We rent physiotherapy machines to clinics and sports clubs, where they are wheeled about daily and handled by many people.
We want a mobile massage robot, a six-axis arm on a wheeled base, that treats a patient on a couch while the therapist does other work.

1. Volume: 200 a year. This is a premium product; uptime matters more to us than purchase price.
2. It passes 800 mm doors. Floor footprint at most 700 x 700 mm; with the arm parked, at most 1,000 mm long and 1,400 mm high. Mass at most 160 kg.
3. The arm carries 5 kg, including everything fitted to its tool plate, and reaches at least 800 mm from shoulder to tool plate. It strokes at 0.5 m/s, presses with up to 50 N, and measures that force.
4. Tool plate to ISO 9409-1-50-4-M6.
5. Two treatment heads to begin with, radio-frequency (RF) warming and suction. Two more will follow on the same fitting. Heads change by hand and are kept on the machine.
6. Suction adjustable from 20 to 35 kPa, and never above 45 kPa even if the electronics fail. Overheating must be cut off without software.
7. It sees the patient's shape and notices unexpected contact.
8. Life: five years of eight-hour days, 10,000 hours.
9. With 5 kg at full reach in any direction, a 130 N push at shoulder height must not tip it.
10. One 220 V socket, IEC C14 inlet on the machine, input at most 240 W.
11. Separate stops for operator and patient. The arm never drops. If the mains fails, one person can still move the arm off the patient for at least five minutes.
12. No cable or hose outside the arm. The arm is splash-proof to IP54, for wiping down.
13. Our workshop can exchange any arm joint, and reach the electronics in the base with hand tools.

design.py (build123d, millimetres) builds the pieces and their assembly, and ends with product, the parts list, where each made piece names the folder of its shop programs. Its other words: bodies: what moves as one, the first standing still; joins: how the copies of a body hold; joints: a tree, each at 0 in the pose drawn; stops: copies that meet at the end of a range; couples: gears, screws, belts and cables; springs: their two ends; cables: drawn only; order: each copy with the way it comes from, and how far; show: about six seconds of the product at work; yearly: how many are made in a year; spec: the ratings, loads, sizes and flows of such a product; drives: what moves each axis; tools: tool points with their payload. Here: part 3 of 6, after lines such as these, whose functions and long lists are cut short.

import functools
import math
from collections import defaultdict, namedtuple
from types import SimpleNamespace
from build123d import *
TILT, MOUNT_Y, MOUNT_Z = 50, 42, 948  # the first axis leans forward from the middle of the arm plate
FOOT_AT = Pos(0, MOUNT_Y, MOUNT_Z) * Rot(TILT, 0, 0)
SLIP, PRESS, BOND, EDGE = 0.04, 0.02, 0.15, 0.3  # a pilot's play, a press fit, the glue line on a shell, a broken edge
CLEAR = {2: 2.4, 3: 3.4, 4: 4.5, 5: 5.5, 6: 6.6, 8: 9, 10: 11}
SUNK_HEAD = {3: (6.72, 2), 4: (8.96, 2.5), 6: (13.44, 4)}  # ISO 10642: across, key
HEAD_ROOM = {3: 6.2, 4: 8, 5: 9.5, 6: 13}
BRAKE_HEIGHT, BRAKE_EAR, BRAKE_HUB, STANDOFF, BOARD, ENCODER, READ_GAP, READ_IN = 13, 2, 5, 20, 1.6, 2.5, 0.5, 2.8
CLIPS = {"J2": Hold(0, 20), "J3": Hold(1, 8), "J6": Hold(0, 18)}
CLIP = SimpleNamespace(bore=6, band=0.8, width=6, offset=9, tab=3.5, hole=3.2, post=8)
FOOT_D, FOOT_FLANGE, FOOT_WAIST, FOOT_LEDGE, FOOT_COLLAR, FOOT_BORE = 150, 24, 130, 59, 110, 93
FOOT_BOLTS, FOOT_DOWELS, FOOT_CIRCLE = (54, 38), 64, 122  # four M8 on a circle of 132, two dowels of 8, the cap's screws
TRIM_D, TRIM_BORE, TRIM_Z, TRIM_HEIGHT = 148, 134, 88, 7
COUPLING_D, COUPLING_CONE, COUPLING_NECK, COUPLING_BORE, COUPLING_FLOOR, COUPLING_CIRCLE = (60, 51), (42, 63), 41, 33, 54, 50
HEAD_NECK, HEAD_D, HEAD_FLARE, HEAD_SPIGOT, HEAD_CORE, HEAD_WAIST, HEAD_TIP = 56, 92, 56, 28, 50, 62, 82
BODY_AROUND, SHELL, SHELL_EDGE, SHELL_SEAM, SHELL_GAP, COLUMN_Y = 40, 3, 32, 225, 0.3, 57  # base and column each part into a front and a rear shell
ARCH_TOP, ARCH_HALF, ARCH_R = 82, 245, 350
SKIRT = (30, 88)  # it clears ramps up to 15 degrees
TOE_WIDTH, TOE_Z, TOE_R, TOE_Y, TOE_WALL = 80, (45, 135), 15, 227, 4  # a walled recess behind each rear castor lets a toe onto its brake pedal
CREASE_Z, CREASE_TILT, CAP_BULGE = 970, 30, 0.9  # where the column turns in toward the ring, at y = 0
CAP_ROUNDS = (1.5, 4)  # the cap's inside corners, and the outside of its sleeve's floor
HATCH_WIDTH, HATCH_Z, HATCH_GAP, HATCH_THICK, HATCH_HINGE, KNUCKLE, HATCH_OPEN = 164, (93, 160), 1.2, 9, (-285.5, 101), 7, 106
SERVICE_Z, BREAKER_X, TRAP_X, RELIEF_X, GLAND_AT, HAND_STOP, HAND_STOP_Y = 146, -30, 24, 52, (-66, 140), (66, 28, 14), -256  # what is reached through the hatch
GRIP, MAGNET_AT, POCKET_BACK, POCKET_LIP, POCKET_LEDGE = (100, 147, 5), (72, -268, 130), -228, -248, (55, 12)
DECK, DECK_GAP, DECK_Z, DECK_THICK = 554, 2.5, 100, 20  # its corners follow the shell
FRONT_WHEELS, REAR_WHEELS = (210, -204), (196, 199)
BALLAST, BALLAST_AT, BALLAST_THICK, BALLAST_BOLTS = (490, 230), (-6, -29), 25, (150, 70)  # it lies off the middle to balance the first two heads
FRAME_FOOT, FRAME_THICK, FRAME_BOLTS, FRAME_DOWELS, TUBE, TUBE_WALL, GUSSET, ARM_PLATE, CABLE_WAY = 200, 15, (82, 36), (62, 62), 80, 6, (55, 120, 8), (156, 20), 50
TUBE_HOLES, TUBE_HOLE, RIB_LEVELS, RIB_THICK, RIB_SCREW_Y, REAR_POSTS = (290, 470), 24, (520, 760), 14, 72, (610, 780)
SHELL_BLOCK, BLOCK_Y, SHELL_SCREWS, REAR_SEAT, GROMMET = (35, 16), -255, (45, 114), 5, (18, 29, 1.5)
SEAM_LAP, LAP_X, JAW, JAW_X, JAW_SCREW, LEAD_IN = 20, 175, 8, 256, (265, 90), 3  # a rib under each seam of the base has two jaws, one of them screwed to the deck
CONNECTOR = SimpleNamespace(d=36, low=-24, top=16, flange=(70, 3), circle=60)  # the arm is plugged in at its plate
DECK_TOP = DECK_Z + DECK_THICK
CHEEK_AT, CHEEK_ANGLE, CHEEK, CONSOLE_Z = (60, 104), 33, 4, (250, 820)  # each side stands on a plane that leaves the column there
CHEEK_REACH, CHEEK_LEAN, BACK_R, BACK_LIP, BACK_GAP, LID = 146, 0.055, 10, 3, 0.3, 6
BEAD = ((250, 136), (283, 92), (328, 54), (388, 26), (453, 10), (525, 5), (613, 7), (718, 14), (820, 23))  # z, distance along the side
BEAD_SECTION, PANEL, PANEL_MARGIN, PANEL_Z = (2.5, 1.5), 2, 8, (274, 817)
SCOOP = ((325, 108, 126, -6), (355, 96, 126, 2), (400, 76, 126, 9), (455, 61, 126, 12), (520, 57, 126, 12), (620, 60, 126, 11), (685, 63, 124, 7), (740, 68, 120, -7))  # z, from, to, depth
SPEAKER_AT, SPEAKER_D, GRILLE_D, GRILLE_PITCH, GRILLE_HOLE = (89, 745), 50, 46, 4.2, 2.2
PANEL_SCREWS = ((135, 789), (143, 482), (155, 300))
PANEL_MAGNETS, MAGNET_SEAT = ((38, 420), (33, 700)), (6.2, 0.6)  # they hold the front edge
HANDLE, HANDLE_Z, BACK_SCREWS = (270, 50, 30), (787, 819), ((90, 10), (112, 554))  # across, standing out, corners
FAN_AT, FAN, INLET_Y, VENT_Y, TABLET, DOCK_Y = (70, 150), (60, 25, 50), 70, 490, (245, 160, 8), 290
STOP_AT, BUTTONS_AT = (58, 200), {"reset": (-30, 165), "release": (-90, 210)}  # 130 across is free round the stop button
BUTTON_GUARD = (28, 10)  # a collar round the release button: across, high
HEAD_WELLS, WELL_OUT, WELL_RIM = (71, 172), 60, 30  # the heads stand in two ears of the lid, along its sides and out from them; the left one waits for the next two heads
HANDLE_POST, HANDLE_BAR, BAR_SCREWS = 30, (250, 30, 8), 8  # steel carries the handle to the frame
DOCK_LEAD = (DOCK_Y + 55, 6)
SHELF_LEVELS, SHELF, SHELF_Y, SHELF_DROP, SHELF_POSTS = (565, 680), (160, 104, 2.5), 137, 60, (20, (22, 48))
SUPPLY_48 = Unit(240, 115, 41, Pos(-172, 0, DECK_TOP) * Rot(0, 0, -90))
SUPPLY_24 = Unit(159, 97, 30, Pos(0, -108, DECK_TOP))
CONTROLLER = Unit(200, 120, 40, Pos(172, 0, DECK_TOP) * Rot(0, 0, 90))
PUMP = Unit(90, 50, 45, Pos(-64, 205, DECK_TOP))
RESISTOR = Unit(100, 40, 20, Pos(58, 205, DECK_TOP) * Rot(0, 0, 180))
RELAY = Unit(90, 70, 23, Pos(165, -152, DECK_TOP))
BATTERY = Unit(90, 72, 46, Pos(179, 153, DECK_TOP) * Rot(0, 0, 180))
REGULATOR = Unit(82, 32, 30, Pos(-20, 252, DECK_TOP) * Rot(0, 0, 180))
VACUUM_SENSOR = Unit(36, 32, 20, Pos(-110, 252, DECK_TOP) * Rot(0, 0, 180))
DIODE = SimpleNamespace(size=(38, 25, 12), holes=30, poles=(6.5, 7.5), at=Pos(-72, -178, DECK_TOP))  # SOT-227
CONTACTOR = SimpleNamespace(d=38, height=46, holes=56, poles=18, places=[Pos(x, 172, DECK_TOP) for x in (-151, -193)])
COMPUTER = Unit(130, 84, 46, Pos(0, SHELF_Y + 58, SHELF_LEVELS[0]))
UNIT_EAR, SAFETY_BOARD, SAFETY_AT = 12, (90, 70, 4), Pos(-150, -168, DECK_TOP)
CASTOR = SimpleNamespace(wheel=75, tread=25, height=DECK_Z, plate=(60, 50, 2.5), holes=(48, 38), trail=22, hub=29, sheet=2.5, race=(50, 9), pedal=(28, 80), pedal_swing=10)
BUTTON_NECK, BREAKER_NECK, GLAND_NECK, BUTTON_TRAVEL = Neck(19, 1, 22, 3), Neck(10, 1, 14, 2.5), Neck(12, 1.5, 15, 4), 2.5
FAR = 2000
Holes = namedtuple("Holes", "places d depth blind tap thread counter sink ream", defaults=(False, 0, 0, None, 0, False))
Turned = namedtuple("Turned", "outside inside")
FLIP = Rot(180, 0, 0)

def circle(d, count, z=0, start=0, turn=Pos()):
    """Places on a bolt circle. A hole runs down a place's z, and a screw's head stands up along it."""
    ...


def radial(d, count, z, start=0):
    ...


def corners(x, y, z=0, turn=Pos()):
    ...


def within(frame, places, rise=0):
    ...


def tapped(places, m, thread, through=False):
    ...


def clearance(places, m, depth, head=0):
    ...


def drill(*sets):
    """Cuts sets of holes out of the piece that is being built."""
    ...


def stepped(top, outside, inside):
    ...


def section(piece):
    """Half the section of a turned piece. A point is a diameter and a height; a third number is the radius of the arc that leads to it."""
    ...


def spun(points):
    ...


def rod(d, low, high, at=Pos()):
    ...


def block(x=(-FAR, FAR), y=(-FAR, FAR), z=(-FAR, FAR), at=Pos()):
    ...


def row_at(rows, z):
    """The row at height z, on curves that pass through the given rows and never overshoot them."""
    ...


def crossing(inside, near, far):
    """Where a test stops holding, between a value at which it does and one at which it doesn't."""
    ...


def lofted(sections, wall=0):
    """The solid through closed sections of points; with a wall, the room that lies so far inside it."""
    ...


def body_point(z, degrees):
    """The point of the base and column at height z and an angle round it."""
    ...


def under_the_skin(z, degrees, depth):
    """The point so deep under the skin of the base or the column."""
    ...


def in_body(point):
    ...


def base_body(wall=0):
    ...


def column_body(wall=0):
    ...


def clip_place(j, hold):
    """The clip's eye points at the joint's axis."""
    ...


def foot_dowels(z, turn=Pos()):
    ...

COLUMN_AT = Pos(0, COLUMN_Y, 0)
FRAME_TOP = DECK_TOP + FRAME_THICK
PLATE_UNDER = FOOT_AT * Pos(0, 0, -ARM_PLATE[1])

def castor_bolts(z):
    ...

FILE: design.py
def ballast_bolts(z):
    return within(Pos(*BALLAST_AT), corners(*BALLAST_BOLTS, z, FLIP))


def frame_bolts(z):
    return within(COLUMN_AT, corners(FRAME_BOLTS[0], FRAME_BOLTS[0], z) + corners(*FRAME_BOLTS, z))


def frame_dowels(z):
    return within(COLUMN_AT, corners(*FRAME_DOWELS, z)[::2])


def unit_screws(unit, z=0):
    return within(unit.at, corners((unit.length + UNIT_EAR) / 2, unit.width / 2 - 10, z))


def contactor_screws(z):
    return circle(CONTACTOR.holes, 2, z, 90)


def diode_screws(z):
    return circle(DIODE.holes, 2, z)


def safety_places(z):
    return corners(SAFETY_BOARD[0] / 2 - SAFETY_BOARD[2], SAFETY_BOARD[1] / 2 - SAFETY_BOARD[2], z)


EARTH_AT = Pos(20, 168, DECK_TOP)
DECK_UNITS = {"Power supply 48 V": SUPPLY_48, "Power supply 24 V": SUPPLY_24, "Arm controller": CONTROLLER, "Vacuum pump": PUMP, "Braking resistor": RESISTOR, "Safety relay": RELAY, "Release battery": BATTERY,
              "Vacuum regulator": REGULATOR, "Vacuum sensor": VACUUM_SENSOR}


def shell_screws(y):
    """Screws in the plate's edge: the hatch pocket's at the front, the rear base shell's at the rear."""
    return [Pos(side * SHELL_SCREWS[0], y, SHELL_SCREWS[1]) * Rot(-math.copysign(90, y), 0, 0) for side in (-1, 1)]


def shell_rib_screws(z):
    return corners(*JAW_SCREW, z)[:2]


def base_plate_outline():
    with BuildSketch() as outline:
        with BuildLine():
            Spline([tuple(under_the_skin(DECK_TOP + 1, 360 * k / BODY_AROUND, SHELL + DECK_GAP))[:2] for k in range(BODY_AROUND)], periodic=True)
        make_face()
        Rectangle(DECK, DECK, mode=Mode.INTERSECT)
        with Locations((0, POCKET_BACK)):
            RectangleRounded(HATCH_WIDTH + 30, DECK / 2, 8, align=(Align.CENTER, Align.MAX), mode=Mode.SUBTRACT)
        with Locations([(side * (REAR_WHEELS[0] + TOE_WIDTH / 2), TOE_Y) for side in (-1, 1)]):
            RectangleRounded(2 * TOE_WIDTH, DECK / 2, TOE_R, align=(Align.CENTER, Align.MIN), mode=Mode.SUBTRACT)
    return outline.sketch


def base_plate_holes():
    top = lambda places: [Pos(p.position.X, p.position.Y, DECK_TOP) for p in places]
    units = [p for unit in DECK_UNITS.values() for p in unit_screws(unit)] + [p for at in CONTACTOR.places for p in within(at, contactor_screws(0))]
    return (tapped(castor_bolts(DECK_Z), 6, 11.5), tapped(top(ballast_bolts(0) + frame_bolts(0)), 10, DECK_THICK, True), tapped(shell_screws(POCKET_BACK) + shell_screws(DECK / 2), 4, 8.5),
            Holes(frame_dowels(DECK_TOP), 8, DECK_THICK, ream=True), tapped(units + within(DIODE.at, diode_screws(0)) + shell_rib_screws(DECK_TOP) + [EARTH_AT], 4, 9.5),
            tapped(within(SAFETY_AT, safety_places(0)), 3, 7.5))


def make_base_plate():
    with BuildPart() as plate:
        extrude(Pos(0, 0, DECK_Z) * base_plate_outline(), DECK_THICK)
        drill(*base_plate_holes())
    return plate.part


def ballast_holes():
    return clearance(corners(*BALLAST_BOLTS, BALLAST_THICK), 10, BALLAST_THICK)


def make_ballast():
    with BuildPart() as plate:
        with BuildSketch():
            RectangleRounded(*BALLAST, 15)
        extrude(amount=BALLAST_THICK)
        drill(ballast_holes())
    return plate.part


def frame_foot_holes():
    return clearance(frame_bolts(FRAME_TOP), 10, FRAME_THICK), Holes(frame_dowels(FRAME_TOP), 8.02, FRAME_THICK, ream=True)


def make_frame_foot():
    with BuildPart() as plate:
        with BuildSketch(Plane.XY.offset(DECK_TOP)), Locations((0, COLUMN_Y)):
            RectangleRounded(FRAME_FOOT, FRAME_FOOT, 12)
        extrude(amount=FRAME_THICK)
        drill(*frame_foot_holes())
    return plate.part


def rib_screws(x):
    return [Pos(side * x, RIB_SCREW_Y, z) * Rot(0, 90 * side, 0) for z in RIB_LEVELS for side in (-1, 1)]


def rear_posts(y):
    return [Pos(0, y, z) * Rot(-90, 0, 0) for z in REAR_POSTS]


def shelf_posts(y, levels=SHELF_LEVELS):
    return [Pos(side * SHELF_POSTS[0], y, z - drop) * Rot(-90, 0, 0) for z in levels for drop in SHELF_POSTS[1] for side in (-1, 1)]


TUBE_WAYS = [Pos(TUBE / 2, COLUMN_Y, TUBE_HOLES[0]) * Rot(0, 90, 0), Pos(0, COLUMN_Y + TUBE / 2, TUBE_HOLES[1]) * Rot(-90, 0, 0)]


def frame_tube_holes():
    back = COLUMN_Y + TUBE / 2
    return (tapped(rib_screws(TUBE / 2) + rear_posts(back) + shelf_posts(back), 4, TUBE_WALL, True),
            Holes(TUBE_WAYS, TUBE_HOLE, TUBE_WALL))


def make_frame_tube():
    with BuildPart() as tube:
        with BuildSketch(Plane.XY.offset(FRAME_TOP)), Locations((0, COLUMN_Y)):
            RectangleRounded(TUBE, TUBE, 2 * TUBE_WALL)
            RectangleRounded(TUBE - 2 * TUBE_WALL, TUBE - 2 * TUBE_WALL, TUBE_WALL, mode=Mode.SUBTRACT)
        extrude(amount=MOUNT_Z)
        add(block(z=(0, FAR), at=PLATE_UNDER), mode=Mode.SUBTRACT)
        drill(*frame_tube_holes())
    return tube.part


def make_gusset():
    wide, high, thick = GUSSET
    with BuildPart() as gusset:
        with BuildSketch():
            Polygon((10, 0), (wide, 0), (wide, 10), (10, high), (0, high), (0, 10), align=None)
        extrude(amount=thick)
    return gusset.part


def connector_screws(z):
    return circle(CONNECTOR.circle, 4, z, 45)


def arm_plate_holes():
    return clearance(corners(*FOOT_BOLTS), 8, ARM_PLATE[1]), Holes(foot_dowels(0), 8, ARM_PLATE[1], ream=True), tapped(connector_screws(0), 3, 8)


def make_arm_plate():
    with BuildPart() as plate:
        with BuildSketch():
            Circle(ARM_PLATE[0] / 2)
            Circle(CABLE_WAY / 2, mode=Mode.SUBTRACT)
        extrude(amount=-ARM_PLATE[1])
        drill(*arm_plate_holes())
    return plate.part


# ================================================================ SHELLS
def arch_line():
    """The base shell's lower edge from the middle outward: x, z and the radius of the arc that leads there."""
    rise = ARCH_TOP - SHELL_EDGE
    both = (ARCH_HALF ** 2 + rise ** 2) / (2 * rise)
    return (0, ARCH_TOP, 0), (ARCH_HALF * ARCH_R / both, ARCH_TOP - rise * ARCH_R / both, ARCH_R), (ARCH_HALF, SHELL_EDGE, ARCH_R - both)


def hatch_window(inset=0):
    with BuildSketch(Plane.XZ.offset(-POCKET_BACK)) as window:
        with Locations((0, sum(HATCH_Z) / 2)):
            RectangleRounded(HATCH_WIDTH - 2 * inset, HATCH_Z[1] - HATCH_Z[0] - 2 * inset, 3.2 - inset)
    return window.sketch


def toe_openings(low, high):
    with BuildSketch(Plane.XZ) as openings:
        with Locations([(side * REAR_WHEELS[0], (low + high) / 2) for side in (-1, 1)]):
            RectangleRounded(TOE_WIDTH, high - low, TOE_R)
    return openings.sketch


def base_shell_holes():
    return (Holes(shell_screws(DECK / 2 + 15), HEAD_ROOM[4] + 1, 9),)


def other_half(side):
    """What lies beyond the seam of a front shell (side -1) or a rear one (1)."""
    return block(y=(COLUMN_Y - SHELL_GAP * (side < 0), -side * FAR))


def make_base_shell(side):
    top, bend, end = arch_line()
    with BuildPart() as shell:
        add(base_body())
        add([base_body(SHELL), block(z=(SHELL_SEAM - SHELL_GAP, FAR))], mode=Mode.SUBTRACT)
        with BuildSketch(Plane.XZ):
            with BuildLine():
                ThreePointArc((-bend[0], bend[1]), top[:2], bend[:2])
                for way in (-1, 1):
                    RadiusArc((way * bend[0], bend[1]), (way * end[0], end[1]), way * end[2])
                Polyline(end[:2], (DECK, SHELL_EDGE), (DECK, -10), (-DECK, -10), (-DECK, SHELL_EDGE), (-end[0], end[1]))
            make_face()
        extrude(amount=DECK, both=True, mode=Mode.SUBTRACT)
        if side < 0:
            extrude(hatch_window(), 100, mode=Mode.SUBTRACT)
        else:
            extrude(toe_openings(0, TOE_Z[1]), -DECK, mode=Mode.SUBTRACT)
            drill(*base_shell_holes())
        add(other_half(side), mode=Mode.SUBTRACT)
    return shell.part


def make_skirt(side):
    with BuildPart() as skirt:
        add(base_body(SHELL + BOND))
        add(block(z=SKIRT), mode=Mode.INTERSECT)
        add(base_body(2 * SHELL + BOND), mode=Mode.SUBTRACT)
        add(other_half(side), mode=Mode.SUBTRACT)
        if side > 0:
            extrude(toe_openings(*TOE_Z), -DECK, mode=Mode.SUBTRACT)
    return skirt.part


def make_shell_block(side):  # it rests on the deck, and centres the front shell on the hatch pocket
    (wide, high), near = SHELL_BLOCK, HATCH_WIDTH / 2 + 6 + SHELL_GAP
    with BuildPart() as piece:
        add(block((side * near, side * (near + wide)), (-DECK, BLOCK_Y), (DECK_TOP, DECK_TOP + high)))
        chamfer(piece.faces().sort_by(Axis.Y)[-1].edges(), LEAD_IN)
        add(base_body(SHELL + BOND), mode=Mode.INTERSECT)
    return piece.part


def make_shell_rib(side):  # it is bonded in the front shell, and the rear shell slides onto it
    lap, end, low = (COLUMN_Y - SEAM_LAP, COLUMN_Y + SEAM_LAP), JAW_SCREW[1] + 12, DECK_Z - 0.5
    with BuildPart() as rib:
        add(block((side * LAP_X, side * DECK), lap, (DECK_TOP, SHELL_SEAM - SHELL)))
        add(base_body(3 * SHELL), mode=Mode.SUBTRACT)
        add(block((side * JAW_X, side * DECK), (lap[0], end), (low - JAW, DECK_TOP + JAW)))
        add(base_body(SHELL + BOND), mode=Mode.INTERSECT)
        add(block((side * (DECK / 2 + 5), side * DECK), lap, (SKIRT[0] + 2, low)) & base_body(2 * (SHELL + BOND)))  # behind the skirt
        with BuildSketch(Plane.YZ):  # the deck's edge slides in here
            Polygon((0, low), (end - 2 * LEAD_IN, low), (end, low - LEAD_IN), (end, DECK_TOP + LEAD_IN), (end - 2 * LEAD_IN, DECK_TOP), (0, DECK_TOP), align=None)
        extrude(amount=side * (DECK / 2 + 1), mode=Mode.SUBTRACT)
        drill(clearance(shell_rib_screws(DECK_TOP + JAW), 4, JAW))
    return rib.part


def make_toe_well(side):  # it stands on the deck, and shuts a toe opening off from the electrics
    near = REAR_WHEELS[0] - TOE_WIDTH / 2
    with BuildPart() as well:
        add(block((side * (near - TOE_WALL), side * (near + TOE_WIDTH + 2 * TOE_WALL)), (TOE_Y - TOE_WALL, DECK / 2 - 1), (DECK_TOP, TOE_Z[1] + TOE_WALL)))
        add(base_body(SHELL + BOND), mode=Mode.INTERSECT)
        add(block((side * near, side * DECK), (TOE_Y, DECK), TOE_Z), mode=Mode.SUBTRACT)
    return well.part


def make_rear_shell_block():
    half, deep = SHELL_SCREWS[0] + 12, 22
    with BuildPart() as piece:
        add(block((-half, half), (DECK / 2, DECK), (SHELL_SCREWS[1] - 10, SHELL_SCREWS[1] + 10)))
        add(base_body(SHELL + BOND), mode=Mode.INTERSECT)
        drill(clearance(shell_screws(DECK / 2 + deep), 4, deep, deep - REAR_SEAT))
    return piece.part


HINGE_AT = Pos(0, *HATCH_HINGE) * Rot(0, 90, 0)
MAGNET_FACE = Pos(*MAGNET_AT) * Rot(-90, 0, 0)
PORT_AT, BREAKER_AT, TRAP_AT, RELIEF_AT, GLAND_PLACE = (Pos(x, POCKET_BACK - SHELL, z) * Rot(90, 0, 0) for x, z in (*((x, SERVICE_Z) for x in (0, BREAKER_X, TRAP_X, RELIEF_X)), GLAND_AT))


def make_hatch():
    half, (long, z, high) = HATCH_WIDTH / 2 - HATCH_GAP, GRIP
    front = body_point(HATCH_Z[1], -90)
    swing = math.dist((front.Y, front.Z), HATCH_HINGE) - 0.6
    with BuildPart() as leaf:
        extrude(hatch_window(HATCH_GAP), 100)
        add(rod(2 * swing, -DECK, DECK, HINGE_AT) - block(z=(0, HATCH_HINGE[1] + 1)), mode=Mode.INTERSECT)
        add(base_body(), mode=Mode.INTERSECT)
        add(base_body(HATCH_THICK), mode=Mode.SUBTRACT)
        add([rod(2 * KNUCKLE, -half - 0.2, half + 0.2, HINGE_AT), rod(12, -9, 0, MAGNET_FACE)])
        with BuildSketch(Plane.XZ.offset(-body_point(z, -90).Y - 4)), Locations((0, z)):  # finger recess
            SlotOverall(long, high)
        extrude(amount=20, mode=Mode.SUBTRACT)
        drill(Holes([HINGE_AT * turn * Pos(0, 0, half + 0.2) for turn in (Pos(), FLIP)], 3.5, 16), Holes([MAGNET_FACE], 6.2, 3))
    return leaf.part


def make_hatch_pocket():
    half, (low, high) = HATCH_WIDTH / 2, HATCH_Z
    with BuildPart() as pocket:
        add(block((-half - 6, half + 6), (-DECK, POCKET_BACK), (low - SHELL, high + SHELL)))
        add(base_body(SHELL + BOND), mode=Mode.INTERSECT)
        add([block((-half, half), (-DECK, POCKET_BACK - SHELL), HATCH_Z), block(y=(-DECK, POCKET_LIP), z=(high, FAR))], mode=Mode.SUBTRACT)
        add([block((-POCKET_LEDGE[0], POCKET_LEDGE[0]), (POCKET_BACK, POCKET_BACK + POCKET_LEDGE[1]), (DECK_TOP, DECK_TOP + 10)),
             block((MAGNET_AT[0] - 7, half), (MAGNET_AT[1], POCKET_BACK - SHELL), (MAGNET_AT[2] - 7, MAGNET_AT[2] + 7))])
        drill(Holes([HINGE_AT * turn * Pos(0, 0, half + 6) for turn in (Pos(), FLIP)], 3.2, 6), Holes([MAGNET_FACE * FLIP], 6.2, 3), clearance(shell_screws(POCKET_BACK - SHELL), 4, SHELL), Holes([PORT_AT], 16.3, SHELL),
              Holes([BREAKER_AT], BREAKER_NECK.d + 0.3, SHELL), Holes([TRAP_AT, RELIEF_AT, GLAND_PLACE], GLAND_NECK.d + 0.3, SHELL))
    return pocket.part


CREASE_AT = Pos(0, 0, CREASE_Z) * Rot(CREASE_TILT, 0, 0)
COLUMN_END = CREASE_AT * Pos(0, 0, -SHELL_GAP)
CONSOLE_WAY = Pos(0, COLUMN_Y + TUBE + 5, TUBE_HOLES[1]) * Rot(-90, 0, 0)


@functools.cache
def column_shell():
    return column_body().cut(column_body(SHELL), block(z=(0, SHELL_SEAM)), block(z=(0, FAR), at=COLUMN_END))


def make_column_front():
    with BuildPart() as half:
        add(column_shell())
        add(other_half(-1), mode=Mode.SUBTRACT)
    return half.part


def column_rear_holes():
    return Holes(shelf_posts(SHELF_Y + 3), 10, 16), clearance(rear_posts(SHELF_Y + 3), 4, 16), Holes([CONSOLE_WAY], TUBE_HOLE, 18), Holes([POST_WAY], HANDLE_POST + 2, 22)


def make_column_rear():
    with BuildPart() as half:
        add(column_shell())
        add(other_half(1), mode=Mode.SUBTRACT)
        drill(*column_rear_holes())
    return half.part


def make_column_rib(z):
    side, tail = TUBE / 2, RIB_SCREW_Y + 8
    with BuildPart() as rib:
        add(block((-DECK, DECK), (-DECK, COLUMN_Y - 3), (z - RIB_THICK / 2, z + RIB_THICK / 2)))
        add(column_body(SHELL + BOND), mode=Mode.INTERSECT)
        add(block((-side - 5, side + 5), (COLUMN_Y - 5, tail), (z - RIB_THICK / 2, z + RIB_THICK / 2)))
        add(block((-side, side), (COLUMN_Y - side - 0.5, DECK)), mode=Mode.SUBTRACT)
        drill(clearance([p for p in rib_screws(side + 5) if p.position.Z == z], 4, 5))
    return rib.part


def cap_sections():
    """From the crease to the trim ring, in the frame of the arm's foot. The higher the cap stands, the rounder is its shoulder."""
    crease, ring, sections = Plane(FOOT_AT.inverse() * CREASE_AT), TRIM_D / 2 + 1, defaultdict(list)
    for turn in (math.radians(90 + 360 * k / BODY_AROUND) for k in range(BODY_AROUND)):
        way = Vector(math.cos(turn), math.sin(turn), 0)
        level = lambda r: (crease.origin - way * r).dot(crease.z_dir) / crease.z_dir.Z
        r = crossing(lambda r: in_body((FOOT_AT * Pos(way * r + Vector(0, 0, level(r)))).position), 0, DECK / 3)
        rise = TRIM_Z - level(r)
        for t in (-0.14, -0.04, 0.15, 0.38, 0.6, 0.78, 0.93, 1.03, 1.09):
            sections[t].append(way * (r + (ring - r) * (t - CAP_BULGE * rise / TRIM_Z * (t - t ** 3))) + Vector(0, 0, level(r) + rise * t))
    return list(sections.values())


def column_cap_shape():
    """The skin, the side of the crease that it lies on, its hollow, and the sleeve that reaches down to the foot with the room in it."""
    sections, floor = cap_sections(), FOOT_LEDGE + SHELL
    sleeve = spun([(0, FOOT_LEDGE), (TRIM_BORE + 4, FOOT_LEDGE), (TRIM_BORE + 5, TRIM_Z - 1), (0, TRIM_Z - 1)])
    room = spun([(0, FOOT_LEDGE), (FOOT_COLLAR + 0.5, FOOT_LEDGE), (FOOT_COLLAR + 0.5, floor), (TRIM_BORE - 1, floor), (TRIM_BORE, TRIM_Z), (TRIM_BORE, TRIM_Z + 5), (0, TRIM_Z + 5)])
    sleeve, room = (shape.fillet(radius, shape.edges().filter_by(GeomType.CIRCLE).filter_by_position(Axis.Z, z - 1, z + 1).sort_by(SortBy.RADIUS)[-1:])
                    for shape, z, radius in ((sleeve, FOOT_LEDGE, CAP_ROUNDS[1]), (room, floor, CAP_ROUNDS[0])))
    side = block(z=(0, FAR), at=FOOT_AT.inverse() * CREASE_AT)
    hollow = ((lofted(sections, SHELL) - block(z=(TRIM_Z - SHELL, FAR))) & side) - sleeve
    hollow = hollow.fillet(CAP_ROUNDS[0], hollow.faces().filter_by(Axis.Z).sort_by(Axis.Z)[-1].edges())
    return lofted(sections) - block(z=(TRIM_Z, FAR)), side, hollow, sleeve, room


def cap_screws():
    return circle(FOOT_CIRCLE, 4, FOOT_LEDGE + SHELL, 45)


def make_column_cap():
    skin, side, hollow, sleeve, room = column_cap_shape()
    with BuildPart() as cap:
        add(skin)
        add(side, mode=Mode.INTERSECT)
        add(hollow, mode=Mode.SUBTRACT)
        add(sleeve)
        add(room, mode=Mode.SUBTRACT)
        drill(clearance(cap_screws(), 3, SHELL))
    return cap.part


# ================================================================ CONSOLE
def cheek_plane(side):
    """x runs along the console's side away from the column, y is the height; z points out on the right and in on the left."""
    way = Vector(side * math.sin(math.radians(CHEEK_ANGLE)), math.cos(math.radians(CHEEK_ANGLE)), 0)
    return Plane((side * CHEEK_AT[0], CHEEK_AT[1], 0), way, way.cross(Vector(0, 0, 1)))


def cheek_edge(z):
    return CHEEK_REACH + CHEEK_LEAN * (CONSOLE_Z[1] - z)


def cheek_root(z):
    """Where the side leaves the column."""
    return max(crossing(lambda s: in_body(cheek_plane(1).from_local_coords((s, z, depth))), -40, 170) for depth in (0, -CHEEK)) + BOND


def bead_line(offset=0):
    """Points along the dark seam, or a line that lies so far behind it."""
    levels = [CONSOLE_Z[0] + (CONSOLE_Z[1] - CONSOLE_Z[0]) * (k / 12) ** 1.5 for k in range(13)]
    line = Edge.make_spline([(row_at(BEAD, z)[1], z) for z in levels])
    return [line @ (k / 14) + (line % (k / 14)).cross(Vector(0, 0, offset)) for k in range(15)]


def side_outline(front, low, high, inset=0):
    """What lies behind a curve on the console's side, between two heights."""
    with BuildSketch() as outline:
        with BuildLine():
            Spline(front)
            Polyline(front[-1], (front[-1].X, high + 20), (DECK, high + 20), (DECK, low - 20), (front[0].X, low - 20), front[0])
        make_face()
        Polygon((-DECK, low), (cheek_edge(low) - inset, low), (cheek_edge(high) - inset, high), (-DECK, high), align=None, mode=Mode.INTERSECT)
    return outline.sketch


def make_cheek():
    low, high = CONSOLE_Z
    with BuildPart() as cheek:
        extrude(side_outline([Vector(cheek_root(z), z) for z in (low - 2 + (high - low + 4) * (k / 18) ** 1.7 for k in range(19))], low, high), CHEEK)
        with BuildSketch() as window:  # for the scoop and the speaker
            Polygon(*((s - 9, z) for z, s, *_ in SCOOP[1:-1]), (SPEAKER_AT[0] - 32, SPEAKER_AT[1] + 32), (SCOOP[0][2] + 5, SPEAKER_AT[1] + 32), (SCOOP[0][2] + 5, SCOOP[0][0]), (SCOOP[0][1] - 2, SCOOP[0][0]), align=None)
            fillet(window.vertices(), 6)
        extrude(amount=CHEEK, mode=Mode.SUBTRACT)
        drill(Holes([Pos(s, z, CHEEK) for s, z in PANEL_SCREWS], 4, CHEEK), Holes([Pos(s, z, CHEEK) for s, z in PANEL_MAGNETS], 6.4, CHEEK))
    return cheek.part


def make_bead():
    front, back = bead_line(), bead_line(BEAD_SECTION[0])
    with BuildPart() as bead:
        with BuildSketch():
            with BuildLine():
                Spline(front)
                Spline(back)
                Line(front[0], back[0])
                Line(front[-1], back[-1])
            make_face()
        extrude(amount=BEAD_SECTION[1])
    return bead.part


def grille_holes():
    count = int(GRILLE_D / 2 / GRILLE_PITCH)
    return [(SPEAKER_AT[0] + i * GRILLE_PITCH, SPEAKER_AT[1] + k * GRILLE_PITCH) for k in range(-count, count + 1) for i in range(-count, count + 1)[::1 if k % 2 else -1]
            if math.hypot(i, k) * GRILLE_PITCH <= GRILLE_D / 2]


@functools.cache
def scoop_body(wall=0):
    """The dish in a side panel: steep at its front crease, running out gently toward the rear."""
    sections, lean, high = [], math.radians(9), 22
    for k in range(12):
        z, front, rear, depth = row_at(SCOOP, SCOOP[0][0] + (SCOOP[-1][0] - SCOOP[0][0]) * k / 11)
        half = 0.56 * (rear - front) + 4
        centre = Vector((front + rear) / 2 + 0.07 * half, z, PANEL - depth + math.hypot(half * math.sin(lean), high * math.cos(lean)))
        along, up = Vector(math.cos(lean), 0, math.sin(lean)), Vector(-math.sin(lean), 0, math.cos(lean))
        sections.append([centre + along * half * math.cos(t) - up * high * math.sin(t) for t in (2 * math.pi * (i / 16 - 0.05) for i in range(16))])
    return lofted(sections, wall)


def panel_outline():
    with BuildSketch() as outline:
        add(side_outline(bead_line(PANEL_MARGIN), *PANEL_Z, 1))
        fillet(outline.vertices(), 3)
    return outline.sketch


def make_side_panel(side):
    with BuildPart() as panel:
        extrude(panel_outline(), PANEL)
        add(scoop_body(-PANEL) & block(z=(-FAR, PANEL / 2)))
        add(scoop_body(), mode=Mode.SUBTRACT)
        drill(Holes([Pos(s, z, PANEL) for s, z in grille_holes()], GRILLE_HOLE, PANEL), clearance([Pos(s, z, PANEL) for s, z in PANEL_SCREWS], 3, PANEL),
              Holes([Pos(s, z) * FLIP for s, z in PANEL_MAGNETS], *MAGNET_SEAT))
        if side < 0:
            mirror(about=Plane.XY, mode=Mode.REPLACE)
    return panel.part


def back_bend(z):
    """A point on the axis of the console back's right-hand bend."""
    return cheek_plane(1).from_local_coords((cheek_edge(z) + BACK_LIP + BOND, z, -BACK_R))


BACK_UP = Vector(0, *tuple(back_bend(CONSOLE_Z[1]) - back_bend(CONSOLE_Z[0]))[1:]).normalized()
BACK_OUT = Vector(0, BACK_UP.Z, -BACK_UP.Y)
BACK = Plane(Vector(0, *tuple(back_bend(CONSOLE_Z[0]))[1:]) + BACK_OUT * BACK_R, (-1, 0, 0), BACK_OUT)  # the back's outer face, from its lower edge
BACK_AT, BACK_BEND = BACK.location, BACK_OUT.get_angle(cheek_plane(1).z_dir)
BACK_PLACES = [[Pos(side * x, y) for side in (-1, 1)] for x, y in BACK_SCREWS]
BAR_AT = BACK_AT * Pos(0, BACK_SCREWS[1][1], -SHELL)  # the face of the handle's bar
POST_END = BAR_AT * Pos(0, 0, -HANDLE_BAR[2])
POST_WAY = Pos(0, COLUMN_Y + TUBE + 5, POST_END.position.Z) * Rot(-90, 0, 0)
FAN_PLACES = [Pos(side * FAN_AT[0], FAN_AT[1]) for side in (-1, 1)]


def back_openings():
    with BuildSketch() as openings:
        for x, y in ((side * FAN_AT[0], y) for side in (-1, 1) for y in (FAN_AT[1], VENT_Y)):
            with Locations((x, y)), GridLocations(0, 7, 1, 6):
                SlotOverall(FAN[2], 4)
        with Locations(FAN_PLACES), GridLocations(FAN[2], FAN[2], 2, 2):
            Circle(CLEAR[4] / 2)
        for places, m in zip(BACK_PLACES, (4, 6)):
            with Locations(places):
                Circle(CLEAR[m] / 2)
        with Locations((0, DOCK_LEAD[0])):
            Circle(DOCK_LEAD[1] / 2)
        with Locations((0, INLET_Y)):  # IEC 60320 C14 inlet with switch and fuse
            RectangleRounded(27.5, 47.5, 2)
            with GridLocations(40, 0, 2, 1):
                Circle(2)
    return openings.sketch

def make_console_back():
    low, high = (BACK.to_local_coords(back_bend(z)) for z in (CONSOLE_Z[0] - 10, CONSOLE_Z[1] + 10))
    axis = Axis(high, low - high)
    with BuildPart() as back:
        with BuildSketch():
            Polygon((0, low.Y), (0, high.Y), (high.X, high.Y), (low.X, low.Y), align=None)
        extrude(amount=-SHELL, dir=(0, 0, 1))
        edge = back.faces().sort_by(Axis.X)[0]
        revolve(edge, axis, BACK_BEND)
        extrude(edge.rotate(axis, BACK_BEND), BACK_LIP)
        mirror(about=Plane.YZ)
        add(block(z=(CONSOLE_Z[0] + BACK_GAP, CONSOLE_Z[1] - BACK_GAP), at=BACK_AT.inverse()), mode=Mode.INTERSECT)
        extrude(back_openings(), -SHELL, mode=Mode.SUBTRACT)
    return back.part


def console_outline(z, grow=0):
    """The console's section at a height; its front lies inside the column."""
    side = Pos(0, 0, grow)
    root = (cheek_plane(1).location * side * Pos(-25, z)).position
    rear = BACK.origin.Y + (z - BACK.origin.Z) * BACK_UP.Y / BACK_UP.Z + grow
    wide = root.X + (rear - root.Y) * math.tan(math.radians(CHEEK_ANGLE))
    with BuildSketch(Plane.XY.offset(z)) as outline:
        Polygon((root.X, root.Y), (wide, rear), (-wide, rear), (-root.X, root.Y), align=None)
        fillet(outline.vertices().group_by(Axis.Y)[-1], BACK_R + grow)
    return outline.sketch


def make_console_floor():
    with BuildPart() as floor:
        extrude(console_outline(CONSOLE_Z[0]), -LID)
        add([block((-8, 8), (-BACK_SCREWS[0][1] - 3, 8), (-SHELL - 13, -SHELL), BACK_AT * place) for place in BACK_PLACES[0]])  # lugs for the back's screws
        add(column_body(-BOND), mode=Mode.SUBTRACT)
        drill(Holes(within(BACK_AT, BACK_PLACES[0], -SHELL), 5, 11))
    return floor.part


LID_TOP = CONSOLE_Z[1] + LID


def beside_cheek(s, out):
    return tuple(cheek_plane(1).from_local_coords((s, 0, out)))[:2]


WELL_PLACES = [Pos(side * x, y, LID_TOP) for side in (1, -1) for x, y in (beside_cheek(s, WELL_OUT) for s in HEAD_WELLS)]
BUTTON_PLACES = {name: Pos(*at, LID_TOP) for name, at in BUTTONS_AT.items()}


def make_console_lid():
    first, last, edge = HEAD_WELLS[0] - WELL_RIM, HEAD_WELLS[1] + WELL_RIM, WELL_OUT + WELL_RIM
    with BuildPart() as lid:
        ear = [beside_cheek(*at) for at in ((first, -10), (first, edge), (last, edge), (last, WELL_OUT - 20), (CHEEK_REACH - 20, -20))]
        for side in (-1, 1):
            with BuildSketch(Plane.XY.offset(CONSOLE_Z[1])) as outline:
                Polygon(*[(side * x, y) for x, y in ear][::side], align=None)
                fillet(outline.vertices().sort_by(Axis.X, reverse=side < 0)[2:], WELL_RIM - 2)
            extrude(amount=LID)
        extrude(console_outline(CONSOLE_Z[1], PANEL), LID)
        fillet(lid.faces().sort_by(Axis.Z)[-1].edges(), 3)
        add([rod(COUPLING_BORE + 7, -HEAD_SPIGOT - 4, -1, at) for at in WELL_PLACES])
        add([column_body(-BOND), rod(40, -LID, -2, Pos(*STOP_AT, LID_TOP))], mode=Mode.SUBTRACT)
        drill(Holes([Pos(*STOP_AT, LID_TOP)], 22.3, LID), Holes(BUTTON_PLACES.values(), BUTTON_NECK.d + 0.2, LID), Holes(WELL_PLACES, COUPLING_BORE + 0.6, HEAD_SPIGOT + 1))
    return lid.part


HANDLE_SEAT = 8


def make_handle():
    wide, out, r = HANDLE
    low, high = (BACK.to_local_coords(Vector(0, BACK.origin.Y - 26, z)).Y for z in HANDLE_Z)
    with BuildPart() as handle:
        with BuildSketch(Plane.XZ.offset(-low)):
            RectangleRounded(wide, 2 * out, r)
            RectangleRounded(2 * BACK_SCREWS[1][0] - 24, 2 * out - 36, 12, mode=Mode.SUBTRACT)
            Rectangle(2 * wide, 2 * out, align=(Align.CENTER, Align.MAX), mode=Mode.SUBTRACT)
        extrude(amount=low - high)
        fillet([e for face in handle.faces().filter_by(Axis.Y) for e in face.edges() if e.center().Z > 1], 4)
        drill(clearance(within(Pos(), BACK_PLACES[1], out), 6, out, out - HANDLE_SEAT))
    return handle.part


def bar_screws(z=0):
    return [Pos(side * BAR_SCREWS, 0, z) for side in (-1, 1)]


def handle_post_holes():
    return (tapped(within(POST_END, bar_screws()), 6, 10),)


def make_handle_post():
    with BuildPart() as post:
        with BuildSketch(Plane.XZ.offset(-COLUMN_Y - TUBE / 2)), Locations((0, POST_END.position.Z)):
            Circle(HANDLE_POST / 2)
        extrude(amount=-DECK)
        add(block(z=(0, FAR), at=POST_END), mode=Mode.SUBTRACT)
        drill(*handle_post_holes())
    return post.part


def handle_bar_holes():
    thick = HANDLE_BAR[2]
    return Holes(bar_screws(), CLEAR[6], thick, sink=SUNK_HEAD[6][0] + 0.6), tapped([Pos(side * BACK_SCREWS[1][0], 0) for side in (-1, 1)], 6, thick, True)


def make_handle_bar():
    with BuildPart() as bar:
        with BuildSketch():
            Rectangle(*HANDLE_BAR[:2])
        extrude(amount=-HANDLE_BAR[2])
        drill(*handle_bar_holes())
    return bar.part


def make_tablet_dock():
    wide, high, thick = TABLET
    with BuildPart() as dock:
        add(block((-wide / 2 - 3.5, wide / 2 + 3.5), (-4, high / 2), (0, thick + 5.6)))
        fillet(dock.edges().filter_by(Axis.Z), 3)
        add([block((-wide / 2 - 0.5, wide / 2 + 0.5), (0, high), (2.5, thick + 3.1)), block((8 - wide / 2, wide / 2 - 8), (8, high), (3, 30))], mode=Mode.SUBTRACT)
        drill(Holes([Pos(0, DOCK_LEAD[0] - DOCK_Y, 2.5)], DOCK_LEAD[1], 2.5))
    return dock.part


def make_shelf():
    wide, deep, t = SHELF
    with BuildPart() as shelf:
        with BuildSketch(Plane.YZ) as profile:
            Polygon((0, -SHELF_DROP), (t, -SHELF_DROP), (t, -t), (deep, -t), (deep, 0), (0, 0), align=None)
            fillet([v for v in profile.vertices() if (v.X, v.Y) == (0, 0)], 2 * t)
            fillet([v for v in profile.vertices() if (v.X, v.Y) == (t, -t)], t)
        extrude(amount=wide / 2, both=True)
        add([block((side * SHELF_POSTS[0] * 2, side * wide), (-1, 3 * t)) for side in (-1, 1)], mode=Mode.SUBTRACT)
        drill(clearance(shelf_posts(t, [0]), 4, t), shelf_holes())
    return shelf.part


def shelf_holes():
    return clearance(within(Pos(0, -SHELF_Y, -SHELF_LEVELS[0]), unit_screws(COMPUTER)), 4, SHELF[2])


# ================================================================ BOUGHT UNITS
def make_unit(unit, fins=0):
    """A case on a flange with four holes, with a terminal strip on its +y side."""
    with BuildPart() as case:
        with BuildSketch():
            RectangleRounded(unit.length + 2 * UNIT_EAR, unit.width, 3)
        extrude(amount=2)
        with BuildSketch():
            RectangleRounded(unit.length, unit.width, 3)
        extrude(amount=unit.height)
        with Locations((0, unit.width / 2, unit.height)):
            Box(0.7 * unit.length, 20, unit.height, mode=Mode.SUBTRACT)
        if fins:
            with Locations((0, -5, unit.height)), GridLocations(unit.length / (fins + 1), 0, fins, 1):
                Box(4, unit.width - 26, 8, mode=Mode.SUBTRACT)
        drill(clearance(unit_screws(unit._replace(at=Pos()), 2), 4, 2))
    return case.part


def make_vacuum_pump():
    long, wide, high, _ = PUMP
    with BuildPart() as pump:
        with BuildSketch():
            RectangleRounded(long + 2 * UNIT_EAR, wide, 3)
        extrude(amount=2)
        add([rod(high - 7, -long / 2, 10, Pos(0, 0, high / 2 - 2) * Rot(0, 90, 0)), block((5, long / 2), (-20, 20), (0, high)), rod(5, 0, 10, Pos(25, 0, high))])
        drill(clearance(unit_screws(PUMP._replace(at=Pos()), 2), 4, 2))
    return pump.part


def make_contactor():
    with BuildPart() as contactor:
        with BuildSketch():
            SlotCenterToCenter(CONTACTOR.holes, 12, 90)
        extrude(amount=2)
        add([rod(CONTACTOR.d, 0, CONTACTOR.height), *(rod(8, 0, 3, at) for at in circle(CONTACTOR.poles, 2, CONTACTOR.height))])
        drill(clearance(contactor_screws(2), 4, 2))
    return contactor.part


def make_diode_module():
    long, wide, high = DIODE.size
    with BuildPart() as module:
        with BuildSketch():
            RectangleRounded(long, wide, 4)
        extrude(amount=2)
        with BuildSketch():
            Rectangle(DIODE.holes - HEAD_ROOM[4], wide)
        extrude(amount=high - 3)
        add([rod(7, -3, 0, at) for at in corners(*DIODE.poles, high)])
        drill(clearance(diode_screws(2), 4, 2))
    return module.part


def make_arm_connector():  # socket and plug, mated
    across, thick = CONNECTOR.flange
    with BuildPart() as connector:
        add(spun([(0, CONNECTOR.top), (CONNECTOR.d - 12, CONNECTOR.top), (CONNECTOR.d + 4, CONNECTOR.top - 4), (CONNECTOR.d + 4, thick), (across, thick), (across, 0),
                  (CONNECTOR.d, 0), (CONNECTOR.d, CONNECTOR.low + 4), (CONNECTOR.d - 8, CONNECTOR.low), (0, CONNECTOR.low)]))
        drill(clearance(connector_screws(thick), 3, thick))
    return connector.part


def make_panel_nut(neck):
    with BuildPart() as nut:
        with BuildSketch():
            RegularPolygon(neck.flats / 2, 6, major_radius=False)
            Circle(neck.d / 2, mode=Mode.SUBTRACT)
        extrude(amount=neck.nut)
    return nut.part


def make_button_body(guarded=False):
    with BuildPart() as body:
        add(spun([(0, -30), (17, -30), (17, -16), (BUTTON_NECK.d, -16), (BUTTON_NECK.d, 0), (22, 0), (22, 1), (20, 2), (14.7, 2), (14.7, -1 - BUTTON_TRAVEL), (0, -1 - BUTTON_TRAVEL)]))
        if guarded:
            revolve(section(stepped(BUTTON_GUARD[1], ((BUTTON_GUARD[0], 0),), ((21, 0),))), Axis.Z)
    return body.part


def make_push_button():
    with BuildPart() as button:
        add(spun([(0, -1), (14.5, -1), (14.5, 1.6), (13.7, 2), (0, 2)]))
    return button.part


def make_breaker():
    with BuildPart() as breaker:
        add([block((-9.5, 9.5), (-7, 7), (-SHELL - 28, -SHELL)), rod(BREAKER_NECK.d, -SHELL, 7), rod(6, 7, 11)])
    return breaker.part


def make_suction_trap():
    with BuildPart() as trap:
        add([block((-10, 10), (-6, 6), (0, 23)), rod(GLAND_NECK.d, -9, 0), Pos(0, 0, 12) * Rot(90, 0, 0) * spun([(0, 6), (19, 6), (19, 30), (13, 34), (0, 34)])])
    return trap.part


def make_relief_valve():
    with BuildPart() as valve:
        with BuildSketch():
            RegularPolygon(GLAND_NECK.flats / 2, 6, major_radius=False)
        extrude(amount=6)
        add(spun([(0, 21), (8, 21), (8, 17), (14, 17), (14, 0), (GLAND_NECK.d, 0), (GLAND_NECK.d, -9), (0, -9)]))
        drill(Holes(radial(14, 4, 11), 2.5, 3))  # room air comes in here
    return valve.part


def make_cord_gland():
    with BuildPart() as gland:
        with BuildSketch():
            RegularPolygon(GLAND_NECK.flats / 2, 6, major_radius=False)
        extrude(amount=8)
        add(spun([(0, 13), (9, 13), (14, 10), (14, 0), (GLAND_NECK.d, 0), (GLAND_NECK.d, -9), (0, -9)]))
        Hole(2)
    return gland.part


def make_hand_stop():
    long, wide, high = HAND_STOP
    with BuildPart() as switch:
        with BuildSketch():
            RectangleRounded(long, wide, 10)
        extrude(amount=high)
        fillet(switch.faces().sort_by(Axis.Z)[-1].edges(), 4)
        add(rod(18, high, high + 3, Pos(long / 4, 0)))
    return switch.part


def make_safety_board():
    with BuildPart() as board:
        with BuildSketch():
            RectangleRounded(*SAFETY_BOARD[:2], 3)
        extrude(amount=BOARD)
        drill(Holes(safety_places(BOARD), 3.2, BOARD))
    return board.part


CASTOR_AXLE = Pos(-CASTOR.trail, 0, CASTOR.wheel / 2 - CASTOR.height) * Rot(90, 0, 0)
CASTOR_CROWN = -CASTOR.plate[2] - CASTOR.race[1]
FIXED_AXLE = Pos(CASTOR.trail, 0) * CASTOR_AXLE
PEDAL_HINGE = Pos(0, 29, -5.5) * Rot(0, -90, 0)


def castor_top():
    with BuildSketch() as top:
        RectangleRounded(*CASTOR.plate[:2], 6)
        with GridLocations(*CASTOR.holes, 2, 2):
            Circle(CLEAR[6] / 2, mode=Mode.SUBTRACT)
    return top.sketch


def castor_axle(at):
    """The axle is riveted in the cheeks."""
    cheek = CASTOR.hub / 2 + CASTOR.sheet
    with BuildPart() as axle:
        add([rod(8, -cheek, cheek, at), *(rod(12, cheek, cheek + 1.5, at * turn) for turn in (Pos(), FLIP))])
    return axle.part


def make_castor_plate():
    t, half = CASTOR.plate[2], CASTOR.pedal[0] / 2 + 0.2
    with BuildPart() as plate:
        extrude(castor_top(), -t)
        add([rod(3, -half, half, PEDAL_HINGE), *(block((-3, -PEDAL_HINGE.position.Z), (-7, 3.5), (side * half, side * (half + t)), PEDAL_HINGE) for side in (-1, 1))])  # the pedal's pin and lugs
        low = CASTOR_CROWN - CASTOR.sheet - 0.2
        add(spun([(0, -t), (36, -t), (46, -t - 4.4), (10, -t - 4.4), (10, low), (15, low), (10, low - 2.4), (0, low - 2.4)]))  # upper race and king pin
    return plate.part


def make_castor_fork():
    hub, t, (race, high) = CASTOR.hub, CASTOR.sheet, CASTOR.race
    with BuildPart() as fork:
        with BuildSketch(Plane.YZ), Locations((0, CASTOR_CROWN - CASTOR.height)):
            RectangleRounded(hub + 2 * t, 2 * CASTOR.height, 2.5 * t)
            RectangleRounded(hub, 2 * CASTOR.height - 2 * t, 1.5 * t, mode=Mode.SUBTRACT)
        extrude(amount=CASTOR.wheel, both=True)
        with BuildSketch(Plane.XZ) as side:
            x, z = CASTOR_AXLE.position.X, CASTOR_AXLE.position.Z
            Polygon((race / 2, CASTOR_CROWN + 1), (x - 21, CASTOR_CROWN + 1), (x - 21, -24), (x - 11, z - 11), (x + 8, z - 11), (race / 2, CASTOR_CROWN - high), align=None)
            fillet(side.vertices().group_by(Axis.Y)[0], 8)
        extrude(amount=hub, both=True, mode=Mode.INTERSECT)
        add(block((-CASTOR.wheel, -race / 2), (-hub / 2, hub / 2)), mode=Mode.SUBTRACT)
        add([spun([(0, CASTOR_CROWN), (race, CASTOR_CROWN), (race - 4, CASTOR_CROWN + 4.5), (0, CASTOR_CROWN + 4.5)]), castor_axle(CASTOR_AXLE)])
        add(rod(10.2, -20, 0), mode=Mode.SUBTRACT)
    return fork.part


def make_castor_pedal():
    """It is hinged on the top plate and doesn't swivel. One push locks wheel and swivel, the next frees them."""
    (wide, end), (_, y, z) = CASTOR.pedal, PEDAL_HINGE.position
    with BuildPart() as pedal:
        with BuildSketch(Plane.YZ):
            Polygon((y, z + 1.5), (y, z - 1.5), (end - 33, z - 1.5), (end - 25, z - 11), (end, z - 11), (end, z - 8), (end - 24, z - 8), (end - 32, z + 1.5), align=None)
            with Locations((y, z)):
                Circle(2.7)
                Circle(1.55, mode=Mode.SUBTRACT)
        extrude(amount=wide / 2, both=True)
    return pedal.part


def make_fixed_castor():
    hub, t, z = CASTOR.hub, CASTOR.sheet, FIXED_AXLE.position.Z
    with BuildPart() as bracket:
        with BuildSketch(Plane.XZ) as side:
            Polygon((-18, -t), (-11, z - 11), (11, z - 11), (18, -t), align=None)
            fillet(side.vertices().group_by(Axis.Y)[0], 8)
        extrude(amount=hub / 2 + t, both=True)
        add(block(y=(-hub / 2, hub / 2)), mode=Mode.SUBTRACT)
        extrude(castor_top(), -t)
        add(castor_axle(FIXED_AXLE))
    return bracket.part


def make_castor_wheel(axle):
    d, half, hub = CASTOR.wheel, CASTOR.tread / 2, CASTOR.hub / 2 - 0.2
    side = [(8.2, hub), (18, hub), (18, 5), (50, 5), (50, half), (d - 8, half), (d - 2, half - 1.5), (d, half - 4)]
    with BuildPart() as wheel:
        add(axle * spun(side + [(a, -z) for a, z in side[::-1]]))
    return wheel.part


def make_stop_body():
    with BuildPart() as body:
        add(spun([(0, -13), (22, -13), (22, 0), (29.5, 0), (29.5, 10), (27.5, 11), (18.3, 11), (18.3, 5), (0, 5)]))
    return body.part


def make_stop_head():
    with BuildPart() as head:
        revolve(section(Turned([(21, 39), (40, 29.5, 9.5), (40, 21), (38, 20), (18, 20), (18, 10)], [(0, 39), (0, 10)])), Axis.Z)
    return head.part


def make_stop_nut():
    with BuildPart() as nut:
        add(rod(29, -8, -2))
        with PolarLocations(14.5, 12):
            Cylinder(1.4, 20, mode=Mode.SUBTRACT)
        Hole(11)
    return nut.part


def make_stop_contacts():
    with BuildPart() as contacts:
        add([block((-14.5, 14.5), (-14.5, 14.5), (-19, -13)), *(block((side * 0.2, side * 10), (-19, 19), (-47, -19)) for side in (-1, 1))])
        drill(Holes(corners(5, 14, -47, FLIP), 6.5, 1))
    return contacts.part


def make_mains_inlet():  # IEC 60320 C14
    with BuildPart() as inlet:
        with BuildSketch():
            RectangleRounded(31, 51.5, 2)
            SlotOverall(50, 10)
        extrude(amount=3)
        with BuildSketch():
            RectangleRounded(27.1, 47.1, 2.3)
        extrude(amount=-24)
        with BuildSketch(Plane.XY.offset(3)), Locations((0, -13.5)):
            Polygon((-12.3, -8.3), (12.3, -8.3), (12.3, 3.3), (7.3, 8.3), (-7.3, 8.3), (-12.3, 3.3), align=None)
        extrude(amount=-16.5, mode=Mode.SUBTRACT)
        with Locations((-7, -15.5, -6), (7, -15.5, -6), (0, -11.5, -6)):
            Box(2, 4, 15.5)
        with Locations((0, 14, 3)):
            Box(19.2, 13, 12, mode=Mode.SUBTRACT)
        with Locations((0, 0.3, 3)):
            Box(24, 8, 1, mode=Mode.SUBTRACT)  # the fuse drawer
        drill(Holes(circle(40, 2, 3), CLEAR[3], 3, sink=SUNK_HEAD[3][0]))
    return inlet.part


def make_mains_rocker():
    with BuildPart() as rocker:
        with BuildSketch(Plane.XZ.offset(-14)):
            Polygon((-9, 3.5), (0, 3.8), (9, 6.5), (9, -3), (-9, -3), align=None)
        extrude(amount=6.3, both=True)
    return rocker.part


def make_fan():
    side, deep, holes = FAN
    with BuildPart() as fan:
        with BuildSketch():
            RectangleRounded(side, side, 4)
            Circle(side / 2 - 1.5, mode=Mode.SUBTRACT)
            with GridLocations(holes, holes, 2, 2):
                Circle(2.15, mode=Mode.SUBTRACT)
        extrude(amount=-deep)
        add([rod(26, 2 - deep, 0), *(block((10, side / 2 - 1), (-1.5, 1.5), (-2, 0), Rot(0, 0, 90 * k)) for k in range(4))])
        add([block((12, side / 2 - 3.5), (-0.5, 0.5), (-9, 9), Rot(0, 0, 360 * k / 7) * Pos(0, 0, -13) * Rot(35, 0, 0)) for k in range(7)])
    return fan.part


def make_speaker():
    d = SPEAKER_D
    with BuildPart() as speaker:
        add(spun([(d, 0), (d, -2), (d - 8, -6), (22, -6), (22, -12), (0, -12), (0, -2.5), (14, -4), (d - 6, -1), (d - 3, -1), (d - 3, 0)]))
    return speaker.part


def make_tablet():
    with BuildPart() as tablet:
        with BuildSketch():
            RectangleRounded(*TABLET[:2], 10)
        extrude(amount=TABLET[2])
        with BuildSketch(Plane.XY.offset(TABLET[2])):
            RectangleRounded(TABLET[0] - 20, TABLET[1] - 20, 3)
        extrude(amount=-0.3, mode=Mode.SUBTRACT)
    return tablet.part


def make_usb_socket():
    with BuildPart() as socket:
        add(spun([(0, 1.5), (19, 1.5), (20, 0), (16, 0), (16, -16), (0, -16)]))
        with BuildSketch(Plane.XY.offset(1.5)):
            SlotOverall(8.4, 2.6)
        extrude(amount=-6.5, mode=Mode.SUBTRACT)
    return socket.part


def make_grommet():
    bore, rim, lip = GROMMET
    with BuildPart() as grommet:
        add(spun([(bore, lip), (rim - 1, lip), (rim, 0), (TUBE_HOLE, 0), (TUBE_HOLE, -TUBE_WALL), (rim - 1, -TUBE_WALL), (TUBE_HOLE - 1, -TUBE_WALL - lip), (bore, -TUBE_WALL - lip)]))
    return grommet.part


def make_magnet(high=3):
    with BuildPart() as magnet:
        Cylinder(3, high, align=(Align.CENTER, Align.CENTER, Align.MIN))
        chamfer(magnet.edges().filter_by(GeomType.CIRCLE), 0.15)
    return magnet.part


def make_earth_tag():
    with BuildPart() as tag:
        with BuildSketch():
            Circle(4)
            Rectangle(16, 4.5, align=(Align.MIN, Align.CENTER))
            Circle(2.15, mode=Mode.SUBTRACT)
        extrude(amount=0.8)
        add(rod(4.5, 8, 18, Pos(0, 0, 2.3) * Rot(0, 90, 0)))
    return tag.part


# ================================================================ FITTING: where each copy stands, what it moves with, and the order of work
PLACES, BODIES, JOINS, ORDER = defaultdict(list), defaultdict(list, frame=[]), [], []
UP, DOWN = 1, -1
# Glue is retaining compound between metals, solvent cement between ABS pieces, the backing of a self-adhesive part, the spoke fillers' own silicone, and epoxy or contact adhesive elsewhere.
# Thread lock is an adhesive coat (DIN 267-27), and cracks ABS. A locked screw that touches or lies close to ABS is bought with a nylon patch (DIN 267-28), and goes in dry.


def point(place, x=0, y=0, z=0):
    return [round(v, 3) for v in (place * Pos(x, y, z)).position]


def heading(place, sign=UP):
    return [round(sign * v, 5) + 0 for v in Plane(place).z_dir]


def copies(piece, body, *places):
    names = [f"{piece}-{len(PLACES[piece]) + k + 1}" for k in range(len(places))]
    PLACES[piece] += places
    BODIES[body] += names
    return names


class Bench:
    """A group that is built aside, or, without a name, the product itself."""

    def __init__(self, name=None):
        self.name, self.steps = name, [] if name else ORDER

    def step(self, names, way=None, travel=0, **words):
        self.steps.append({"put": names, **({"from": way, "travel": round(travel)} if way else {}), **words})
        return names

    def put(self, piece, body, at, sign=0, travel=0, along=None, **joins):
        """One copy, which comes in along the z of its own place or of another."""
        name, = self.step(copies(piece, body, at), heading(along or at, sign) if sign else None, travel)
        JOINS.extend([name, other, how] for how, others in joins.items() for other in ([others] if isinstance(others, str) else others))
        return name

    def drive(self, piece, body, places, travel=30, **joins):
        """Screws, pins and the like: each comes down its own z, and those that point the same way in one step."""
        names, ways = copies(piece, body, *places), [heading(place) for place in places]
        for way in sorted(set(map(tuple, ways))):
            self.step([name for name, own in zip(names, ways) if tuple(own) == way], list(way), travel)
        JOINS.extend([name, other, how] for how, other in joins.items() for name in names)
        return names

    def take(self, group, along=None, sign=0, travel=0, **words):
        ORDER.append({"group": group.name, "steps": group.steps})
        self.step(["@" + group.name], heading(along, sign) if sign else None, travel, **words)


def locked(m, length):
    return f"Joint screw M{m}x{length}, thread lock"


AXES = []


def diamond(pin):
    return f"Diamond pin {pin.d}x{pin.shank + pin.head:g}"


def fit_clip(bench, name):
    """It is shut on the cables with every joint at the middle of its range."""
    a, = (a for a in AXES if a.name == name)
    place = a.at * clip_place(a.j, CLIPS[name])
    bench.put("Cable clip", a.held, place, UP, 15)
    bench.drive("Button screw M3x6, thread lock", a.held, [place * Pos(0, 0, 2 * CLIP.band)], 12)
